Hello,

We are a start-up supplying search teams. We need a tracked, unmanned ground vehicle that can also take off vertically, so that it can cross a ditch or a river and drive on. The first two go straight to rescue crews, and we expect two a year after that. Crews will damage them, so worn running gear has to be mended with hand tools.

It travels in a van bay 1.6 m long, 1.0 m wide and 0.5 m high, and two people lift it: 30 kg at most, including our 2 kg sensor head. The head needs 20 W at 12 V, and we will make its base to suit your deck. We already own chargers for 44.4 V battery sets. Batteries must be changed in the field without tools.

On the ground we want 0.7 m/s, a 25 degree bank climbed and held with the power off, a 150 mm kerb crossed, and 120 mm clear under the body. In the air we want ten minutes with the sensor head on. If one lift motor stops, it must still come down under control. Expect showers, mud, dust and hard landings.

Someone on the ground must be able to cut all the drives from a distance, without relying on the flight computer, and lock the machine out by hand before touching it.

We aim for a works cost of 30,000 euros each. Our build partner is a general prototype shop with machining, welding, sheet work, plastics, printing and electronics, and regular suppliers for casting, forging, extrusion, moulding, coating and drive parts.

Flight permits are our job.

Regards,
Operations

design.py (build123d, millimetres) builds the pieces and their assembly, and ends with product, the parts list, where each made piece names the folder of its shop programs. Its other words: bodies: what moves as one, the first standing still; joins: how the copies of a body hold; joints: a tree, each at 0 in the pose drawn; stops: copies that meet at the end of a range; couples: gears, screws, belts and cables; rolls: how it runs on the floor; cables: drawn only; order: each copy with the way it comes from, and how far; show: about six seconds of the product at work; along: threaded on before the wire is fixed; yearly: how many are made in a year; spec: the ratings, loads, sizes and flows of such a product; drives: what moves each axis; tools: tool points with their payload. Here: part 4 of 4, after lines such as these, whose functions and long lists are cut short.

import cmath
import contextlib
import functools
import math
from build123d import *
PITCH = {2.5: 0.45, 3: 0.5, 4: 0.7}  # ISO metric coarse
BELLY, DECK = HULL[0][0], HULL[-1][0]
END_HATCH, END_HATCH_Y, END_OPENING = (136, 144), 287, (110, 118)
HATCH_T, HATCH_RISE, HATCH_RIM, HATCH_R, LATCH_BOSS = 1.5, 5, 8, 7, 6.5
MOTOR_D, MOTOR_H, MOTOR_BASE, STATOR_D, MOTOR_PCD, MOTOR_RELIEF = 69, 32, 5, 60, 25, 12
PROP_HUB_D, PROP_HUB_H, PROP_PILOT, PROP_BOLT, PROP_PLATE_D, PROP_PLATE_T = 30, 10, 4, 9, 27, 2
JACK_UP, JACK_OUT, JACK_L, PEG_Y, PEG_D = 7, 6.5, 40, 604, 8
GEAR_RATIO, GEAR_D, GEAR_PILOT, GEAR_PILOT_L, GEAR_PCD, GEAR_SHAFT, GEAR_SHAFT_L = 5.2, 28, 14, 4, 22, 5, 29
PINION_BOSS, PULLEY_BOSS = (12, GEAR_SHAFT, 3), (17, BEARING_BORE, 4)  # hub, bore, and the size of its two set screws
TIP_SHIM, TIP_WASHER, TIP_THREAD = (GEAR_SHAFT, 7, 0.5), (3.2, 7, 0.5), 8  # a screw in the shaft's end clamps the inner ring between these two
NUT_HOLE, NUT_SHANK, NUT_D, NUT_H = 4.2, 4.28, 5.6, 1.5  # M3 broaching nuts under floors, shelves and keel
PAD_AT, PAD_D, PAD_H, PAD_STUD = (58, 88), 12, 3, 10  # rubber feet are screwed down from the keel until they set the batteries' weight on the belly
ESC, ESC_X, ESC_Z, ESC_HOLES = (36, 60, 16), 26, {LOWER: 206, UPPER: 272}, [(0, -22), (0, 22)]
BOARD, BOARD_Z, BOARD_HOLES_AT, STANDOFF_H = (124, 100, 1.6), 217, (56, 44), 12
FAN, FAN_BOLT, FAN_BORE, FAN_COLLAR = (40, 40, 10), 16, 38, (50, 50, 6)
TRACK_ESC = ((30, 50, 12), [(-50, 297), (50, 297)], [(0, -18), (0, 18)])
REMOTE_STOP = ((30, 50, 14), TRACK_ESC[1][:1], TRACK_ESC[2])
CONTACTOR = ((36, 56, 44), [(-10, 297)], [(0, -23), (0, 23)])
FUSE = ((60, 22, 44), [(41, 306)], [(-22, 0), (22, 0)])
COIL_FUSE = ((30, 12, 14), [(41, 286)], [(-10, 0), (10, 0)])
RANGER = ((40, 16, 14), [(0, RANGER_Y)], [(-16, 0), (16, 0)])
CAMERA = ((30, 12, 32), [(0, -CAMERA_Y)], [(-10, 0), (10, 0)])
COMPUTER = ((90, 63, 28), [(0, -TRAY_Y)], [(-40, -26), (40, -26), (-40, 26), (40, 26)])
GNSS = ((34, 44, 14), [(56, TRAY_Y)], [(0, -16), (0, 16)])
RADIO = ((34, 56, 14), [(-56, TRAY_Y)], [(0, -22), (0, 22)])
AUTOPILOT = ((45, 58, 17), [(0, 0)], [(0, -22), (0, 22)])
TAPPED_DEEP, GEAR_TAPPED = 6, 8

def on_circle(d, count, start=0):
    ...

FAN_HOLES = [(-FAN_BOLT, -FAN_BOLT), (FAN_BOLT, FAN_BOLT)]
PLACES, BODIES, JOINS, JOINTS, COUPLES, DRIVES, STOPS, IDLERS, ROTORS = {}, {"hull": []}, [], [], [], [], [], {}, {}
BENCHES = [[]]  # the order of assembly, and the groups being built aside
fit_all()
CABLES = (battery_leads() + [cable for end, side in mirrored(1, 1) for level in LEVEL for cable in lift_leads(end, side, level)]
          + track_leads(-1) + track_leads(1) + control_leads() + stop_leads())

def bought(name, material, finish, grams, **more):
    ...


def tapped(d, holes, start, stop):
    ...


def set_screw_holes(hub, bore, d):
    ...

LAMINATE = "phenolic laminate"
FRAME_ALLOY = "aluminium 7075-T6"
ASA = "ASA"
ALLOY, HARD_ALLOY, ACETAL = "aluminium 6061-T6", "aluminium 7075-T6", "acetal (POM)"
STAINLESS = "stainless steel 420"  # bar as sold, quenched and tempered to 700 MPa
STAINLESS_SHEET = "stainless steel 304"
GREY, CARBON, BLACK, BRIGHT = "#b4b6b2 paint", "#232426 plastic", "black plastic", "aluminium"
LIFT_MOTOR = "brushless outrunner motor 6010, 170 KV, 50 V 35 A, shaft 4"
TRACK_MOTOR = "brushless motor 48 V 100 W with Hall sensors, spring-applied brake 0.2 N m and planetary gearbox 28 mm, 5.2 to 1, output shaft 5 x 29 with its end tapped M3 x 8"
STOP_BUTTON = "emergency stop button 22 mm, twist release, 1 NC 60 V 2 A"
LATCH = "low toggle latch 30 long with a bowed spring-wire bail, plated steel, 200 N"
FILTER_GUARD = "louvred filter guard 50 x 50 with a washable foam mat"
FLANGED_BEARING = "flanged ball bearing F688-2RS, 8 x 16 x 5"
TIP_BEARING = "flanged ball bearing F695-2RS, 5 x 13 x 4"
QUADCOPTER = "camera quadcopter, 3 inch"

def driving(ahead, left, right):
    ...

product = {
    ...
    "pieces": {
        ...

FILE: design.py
        "Autopilot tray": {"folder": "autopilot_tray", "material": LAMINATE, "finish": CARBON},
        "Battery cradle": {"folder": "battery_cradle", "material": ASA, "finish": BLACK},
        "Power board": {"folder": "power_board", "material": "FR4", "finish": "green plastic"},
        "Cross tube": {"folder": "cross_tube", "material": FRAME_ALLOY, "finish": "black anodised"},
        "Tube seat": {"folder": "tube_seat", "material": ALLOY, "finish": BRIGHT},
        "Clamp cap": {"folder": "clamp_cap", "material": ALLOY, "finish": BRIGHT},
        "Clamp saddle": {"folder": "clamp_saddle", "material": ALLOY, "finish": BRIGHT},
        "Motor plate": {"folder": "motor_plate", "material": HARD_ALLOY, "finish": "black anodised"},
        "Cheek bracket": {"folder": "cheek_bracket", "material": ALLOY, "finish": BRIGHT},
        "Propeller plate": {"folder": "propeller_plate", "material": ALLOY, "finish": "black anodised"},
        "Leg brace": {"folder": "leg_brace", "material": ASA, "finish": BLACK},
        "Front inner cheek": {"folder": "front_inner_cheek", "material": FRAME_ALLOY, "finish": "black anodised"},
        "Front outer cheek": {"folder": "front_outer_cheek", "material": FRAME_ALLOY, "finish": "black anodised"},
        "Rear cheek": {"folder": "rear_cheek", "material": FRAME_ALLOY, "finish": "black anodised"},
        "Frame spacer": {"folder": "frame_spacer", "material": ALLOY, "finish": BRIGHT},
        "Axle": {"folder": "axle", "material": HARD_ALLOY, "finish": BRIGHT},
        "Axle collar": {"folder": "axle_collar", "material": ALLOY, "finish": BRIGHT},
        "Road wheel": {"folder": "road_wheel", "material": ACETAL, "finish": "#6e6e68 plastic"},
        "Nose wheel": {"folder": "nose_wheel", "material": ACETAL, "finish": "#4a4a48 plastic"},
        "Guide roller": {"folder": "guide_roller", "material": ACETAL, "finish": "#4a4a48 plastic"},
        "Drive sprocket": {"folder": "drive_sprocket", "material": ACETAL, "finish": "#4a4a48 plastic"},
        "Sprocket shaft": {"folder": "sprocket_shaft", "material": STAINLESS, "finish": "stainless steel"},
        "Spool roller": {"folder": "spool_roller", "material": ACETAL, "finish": "#4a4a48 plastic"},
        "Outrigger plate": {"folder": "outrigger_plate", "material": STAINLESS_SHEET, "finish": "stainless steel"},
        "Outrigger": {"folder": "outrigger", "material": ALLOY, "finish": "black anodised"},
        "Tension holder": {"folder": "tension_holder", "material": ALLOY, "finish": "black anodised"},
        "Stop peg": {"folder": "stop_peg", "material": ALLOY, "finish": "black anodised"},
        "Motor guard": {"folder": "motor_guard", "material": ASA, "finish": "#4a4a48 plastic"},
        "Track link": {"folder": "track_link", "material": ASA, "finish": BLACK},
        "Joining link": {"folder": "joining_link", "material": ASA, "finish": BLACK},
        "Lift motor base": bought(LIFT_MOTOR, "aluminium", "black anodised", 50, threads=tapped(4, on_circle(MOTOR_PCD, 4, 45), 0, MOTOR_BASE)),
        "Lift motor windings": bought(LIFT_MOTOR, "copper on silicon steel", "copper", 160),
        "Lift motor bell": bought(LIFT_MOTOR, "aluminium and steel", "black anodised", 120, threads=tapped(3, on_circle(2 * PROP_BOLT, 2), MOTOR_H, MOTOR_H - 5.5)),
        "CCW propeller": bought("carbon propeller 22 x 6.6 inch, anticlockwise", "carbon fibre", "#66635f plastic", 56),
        "CW propeller": bought("carbon propeller 22 x 6.6 inch, clockwise", "carbon fibre", "#66635f plastic", 56),
        "Track motor case": bought(TRACK_MOTOR, "steel", "black steel", 190, threads=tapped(3, on_circle(GEAR_PCD, 4, 45), 0, GEAR_TAPPED)),
        "Track motor bell": bought(TRACK_MOTOR, "steel", "chrome", 60),
        "Track brake": bought(TRACK_MOTOR, "steel", "steel", 50),
        "Gearhead shaft": bought(TRACK_MOTOR, "steel", "steel", 12, threads=tapped(3, [(0, 0)], -GEAR_SHAFT_L, TIP_THREAD - GEAR_SHAFT_L)),
        "Motor pulley": bought("timing pulley 3MGT, 16 teeth, 9 mm belt, bore 5", "aluminium", "aluminium", 6.6, threads=set_screw_holes(*PINION_BOSS)),
        "Sprocket pulley": bought("timing pulley 3MGT, 50 teeth, 9 mm belt, bore 8, without flanges", "aluminium", "aluminium", 35, threads=set_screw_holes(*PULLEY_BOSS)),
        "Timing belt": bought("timing belt 3MGT, high-torque round tooth 3 mm, 9 wide, endless, 195 long, 65 teeth", "rubber", "black rubber", 4, flexible=True),
        "Chain wheel": bought("plate sprocket 04C-1, 27 teeth, hard-anodised 7075, finished bore 24 with six holes on 35", "aluminium", "black anodised", 14),
        "Chain pinion": bought("sprocket 04C-1, 15 teeth, stainless, finished bore 8 with a cross hole", "stainless steel", "stainless steel", 38),
        "Drive chain": bought("roller chain 04C-1, simplex, 42 pitches, nickel-plated, riveted endless", "steel", "nickel", 37),
        "Motor plug": bought("sealed in-line plug and socket, 3 poles 15 A and 7 poles for sensors and brake", "PA6", "#e89438 plastic", 16),
        "Phase socket": bought("keyed angle socket, 3 poles 60 A", "PA6", "yellow plastic", 5),
        "Phase plug": bought("keyed cable plug, 3 poles 60 A", "PA6", "yellow plastic", 5),
        "Slot grommet": bought("rubber edge grommet strip for 1.5 mm sheet, cut to length", "rubber", "black rubber", 0.6),
        "Plug clip": bought("nylon P-clip 11 mm, 10 wide, M4, black", "PA6", BLACK, 1),
        "Lead clip": bought("rubber-lined stainless P-clip DIN 3016, 5 mm, 9 wide, M4", "stainless steel", "black steel", 1.5),
        "Battery pack": bought("lithium polymer battery 6S 22.2 V 28 Ah 15C with protection, thermistor, keyed socket and lifting loop", "lithium cells", "#27406b plastic", 3250),
        "Pack plug": bought("keyed two-pole angle plug, 180 A, 350 A for a minute", "PA6", BLACK, 25),
        "Battery strap": bought("hook-and-loop webbing strap 25 x 2 mm", "fabric", "red fabric", 18, flexible=True),
        "Lift controller": bought("brushless speed controller 12S 60 A", "aluminium", "black anodised", 74, threads=tapped(3, ESC_HOLES, 0, TAPPED_DEEP)),
        "Track controller": bought("reversing brushless speed controller 12S 15 A with Hall inputs and brake output", "aluminium", "black anodised", 35, threads=tapped(3, TRACK_ESC[2], 0, TAPPED_DEEP)),
        "Contactor": bought("sealed DC contactor 60 V 300 A, 48 V 2 W coil, with precharge", "PA6", BLACK, 190, threads=tapped(3, CONTACTOR[2], 0, TAPPED_DEEP)),
        "Main fuse": bought("bolt-down fuse 58 V 300 A in its holder", "PA6", "red plastic", 70, threads=tapped(3, FUSE[2], 0, TAPPED_DEEP)),
        "Coil fuse": bought("blade fuse 58 V 2 A in its screw-down holder", "PA6", BLACK, 8, threads=tapped(3, COIL_FUSE[2], 0, TAPPED_DEEP)),
        "Remote stop": bought("radio stop receiver 48 V 1 W with safety relay 60 V 2 A, off at power-up", "ABS", "yellow plastic", 30, threads=tapped(3, REMOTE_STOP[2], 0, TAPPED_DEEP)),
        "Autopilot": bought("flight controller 12 V 3 W with two supply inputs, two inertial units, barometer and 5 V outputs", "aluminium", "#d9661f plastic", 70, threads=tapped(3, AUTOPILOT[2], 0, TAPPED_DEEP)),
        "Computer": bought("mission computer 12 V 10 W with heat sink", "aluminium", "black anodised", 210, threads=tapped(3, COMPUTER[2], 0, TAPPED_DEEP)),
        "Satellite receiver": bought("satellite receiver 5 V 0.5 W with patch antenna", "ABS", "white plastic", 35, threads=tapped(3, GNSS[2], 0, TAPPED_DEEP)),
        "Compass": bought("three-axis compass module 5 V 0.1 W", "ABS", BLACK, 4),
        "Radio": bought("control and video radio 12 V 4 W with built-in antennas", "aluminium", "grey anodised", 60, threads=tapped(3, RADIO[2], 0, TAPPED_DEEP)),
        "Camera": bought("pinhole camera 5 V 1 W", "ABS", BLACK, 30, threads=tapped(3, CAMERA[2], 0, TAPPED_DEEP)),
        "Rangefinder": bought("laser rangefinder 5 V 0.6 W", "ABS", BLACK, 11, threads=tapped(3, RANGER[2], 0, TAPPED_DEEP)),
        "Fan": bought("axial fan 40 x 40 x 10, 12 V 1 W, 11 m3/h", "PBT", BLACK, 14, threads=tapped(3, FAN_HOLES, 0, FAN[2])),
        "Vent filter": bought(FILTER_GUARD, "foam", "black foam", 0.3),
        "Vent louvre": bought(FILTER_GUARD, "ABS", BLACK, 7),
        "Damper": bought("hollow damping ball for flight controllers, 14 x 22, silicone 30 Shore A, for 6 mm holes in 3 mm plates", "silicone", "black rubber", 0.8),
        "Standoff": bought("brass hexagon standoff 12 long, tapped M3 right through", "brass", "brass", 2, threads=tapped(3, [(0, 0)], 0, STANDOFF_H)),
        "Stop button body": bought(STOP_BUTTON, "PA6", BLACK, 31, threads=[{"male": True, "d": 22, "pitch": 1.5, "from": [0, 0, -18], "to": [0, 0, -0.5]}]),
        "Stop button head": bought(STOP_BUTTON, "PA6", "red plastic", 26),
        "Stop button nut": bought(STOP_BUTTON, "PA6", "grey plastic", 4, threads=[{"male": False, "d": 22, "pitch": 1.5, "from": [0, 0, 0], "to": [0, 0, 6]}]),
        "Latch base": bought(LATCH, "zinc steel", "chrome", 1.8),
        "Latch lever": bought(LATCH, "zinc steel", "chrome", 2.5),
        "Latch bail": bought(LATCH, "spring steel", "chrome", 0.8, flexible=True),
        "Catch plate": bought("hooked catch plate for the low toggle latch, plated steel", "zinc steel", "chrome", 1.2),
        "Small quadcopter": bought(QUADCOPTER, "PA6", "#48494b plastic", 110, prop=True),
        "Small quadcopter motor": bought(QUADCOPTER, "aluminium", "#7a1420 paint", 8, prop=True),
        "Small quadcopter blade": bought(QUADCOPTER, "PC", "clear", 1, prop=True),
        "Small ducted drone": bought("ducted camera drone, 100 mm", "PA6", "#26272a plastic", 70, prop=True),
        "Bearing inner ring": {"bought": "BEARING 688"},
        "Bearing outer ring": {"bought": "BEARING 688"},
        "Flanged bearing inner ring": bought(FLANGED_BEARING, "bearing steel", "steel", 1.4),
        "Flanged bearing outer ring": bought(FLANGED_BEARING, "bearing steel", "steel", 3),
        "Tip bearing inner ring": bought(TIP_BEARING, "bearing steel", "steel", 0.7),
        "Tip bearing outer ring": bought(TIP_BEARING, "bearing steel", "steel", 2.2),
        "Shim ring": bought("shim ring 8 x 14 x 0.5, stainless, DIN 988", "stainless steel", "stainless steel", 0.4),
        "Tip shim": bought("shim ring 5 x 7 x 0.5, stainless", "stainless steel", "stainless steel", 0.07),
        "Tip washer": bought("plain washer M3, 3.2 x 7 x 0.5, stainless", "stainless steel", "stainless steel", 0.12),
        "Washer M4": {"bought": "ISO7089 M4", "finish": "stainless steel"},
        "Track pin": bought("knurled hinge pin 3 x 50, stainless, straight knurl 10 long at one end", "stainless steel", "stainless steel", 2.8),
        "Joining pin": bought("headed hinge pin 3 x 52, stainless, grooved for an E-clip", "stainless steel", "stainless steel", 3),
        "E-clip": {"bought": "DIN6799 2.3"},
        "Dowel": {"bought": "ISO2338 3x6"},
        "Spring pin": bought("slotted spring pin ISO 8752 3 x 28, heavy duty", "spring steel", "black steel", 1),
        "Broaching nut": bought("broaching nut M3 for laminate, knurled shank, hole 4.2", "stainless steel", "stainless steel", 0.3, threads=tapped(3, [(0, 0)], -NUT_H, NUT_H)),
        "Rubber foot": bought("levelling foot with a slotted stud M3 x 10 and a rubber base 12 x 3", "zinc steel", "black rubber", 1.4,
                              threads=[{"male": True, "d": 3, "pitch": PITCH[3], "from": [0, 0, 0], "to": [0, 0, PAD_STUD]}]),
        "Insert M2.5": {"bought": "INSERT M2.5x3"},
        "Insert M3": {"bought": "INSERT M3x5"},
        "Button screw M2.5x4": {"bought": "ISO7380 M2.5x4", "finish": "stainless steel"},
        "Button screw M2.5x5": {"bought": "ISO7380 M2.5x5", "finish": "stainless steel"},
        "Button screw M3x8": {"bought": "ISO7380 M3x8", "finish": "stainless steel"},
        "Button screw M3x10": {"bought": "ISO7380 M3x10", "finish": "stainless steel"},
        "Button screw M3x16": {"bought": "ISO7380 M3x16", "finish": "stainless steel"},
        "Button screw M4x10": {"bought": "ISO7380 M4x10", "finish": "stainless steel"},
        "Button screw M4x16": {"bought": "ISO7380 M4x16", "finish": "stainless steel"},
        "Cap screw M3x20": {"bought": "ISO4762 M3x20"},
        "Cap screw M3x25": bought("socket cap screw M3 x 25 with full thread, class 12.9", "alloy steel", "black steel", 1.7,
                                  threads=[{"male": True, "d": 3, "pitch": PITCH[3], "from": [0, 0, -1], "to": [0, 0, -25]}]),
        "Cap screw M4x10": bought("socket cap screw M4 x 10, class 12.9, with a thread lock patch", "alloy steel", "black steel", 1.8,
                                  threads=[{"male": True, "d": 4, "pitch": PITCH[4], "from": [0, 0, -1], "to": [0, 0, -10]}]),
        "Cap screw M4x14": {"bought": "ISO4762 M4x14"},
        "Cap screw M4x20": {"bought": "ISO4762 M4x20"},
        "Set screw M3": {"bought": "ISO4026 M3x3"},
        "Set screw M4": {"bought": "ISO4026 M4x4"},
        "Jack screw": bought("long socket set screw DIN 913, M4 x 40", "alloy steel", "black steel", 3.2,
                             threads=[{"male": True, "d": 4, "pitch": PITCH[4], "from": [0, 0, 0], "to": [0, 0, -JACK_L]}]),
        "Lock nut": {"bought": "ISO4032 M4"},
        "Clamp nut": {"bought": "ISO10511 M3"},
        "Tapping screw": {"bought": "TAPPING 2.2x6.5"},
    },
    "bodies": BODIES,
    "joins": JOINS,  # every machine screw also gets a thread locker that is safe for plastics, which seals those in the deck
    "joints": JOINTS,
    "stops": STOPS,
    "couples": COUPLES,
    "drives": DRIVES,
    "rolls": {"along": [0, -1, 0], "wheels": []},  # no wheel touches the floor: they all run on the tracks
    "tools": [{"on": "End hatch-2", "at": [0, END_HATCH_Y, DECK + HATCH_T + HATCH_RISE], "payload_kg": 2}],
    # Rails. 44.4 V: two 6S packs in series on keyed plugs, 90 to 110 A in hover and 290 A with all ten motors at peak. It runs in 25 mm2 through the 300 A fuse
    #   and the 300 A contactor to the rear power board, and in 16 mm2 (150 A) on to the front one.
    #   12 V, 3 A on each board, and each outlet has its own fuse: the rear one feeds radio, fan and payload, the front one computer and fan.
    #   The autopilot is fed by both boards, each through a diode.
    #   5 V, 1 A from the autopilot for satellite receiver, compass and rangefinder, and from the computer for the camera.
    # Each lift motor (35 A peak): a 60 A controller on an XT60 outlet of its end's board, behind a 60 A fuse (4 mm2), its signal through the board from the autopilot;
    #   three phases of 2.5 mm2 run through a plug on the shelf and through its tube.
    # Each track motor (5 A peak), its Hall sensors and its brake: a 15 A controller on an XT30 outlet of the front board, behind a 10 A fuse;
    #   one lead runs in the front upper tube to the orange plug. The controller's brake output lifts the brake, and without power it holds.
    # Stops: a 2 A fuse, the stop button and the remote stop's relay lie in series with the contactor's coil, so either cuts all ten drives and drops the brakes.
    #   A running vehicle is stopped by the remote stop's own transmitter. The button locks it out for handling; freeing it or plugging in starts nothing until the transmitter says so.
    "cables": CABLES,
    "order": BENCHES[0],
    "show": [{"move": driving(500, 500, 500), "seconds": 2},
             {"move": driving(0, 0, 0), "seconds": 1.5},
             {"move": {name: 1080 * hand for name, hand in ROTORS.items()}, "seconds": 3, "steady": True}],
    "spec": {"grams": 23000, "volts": 44.4},
}
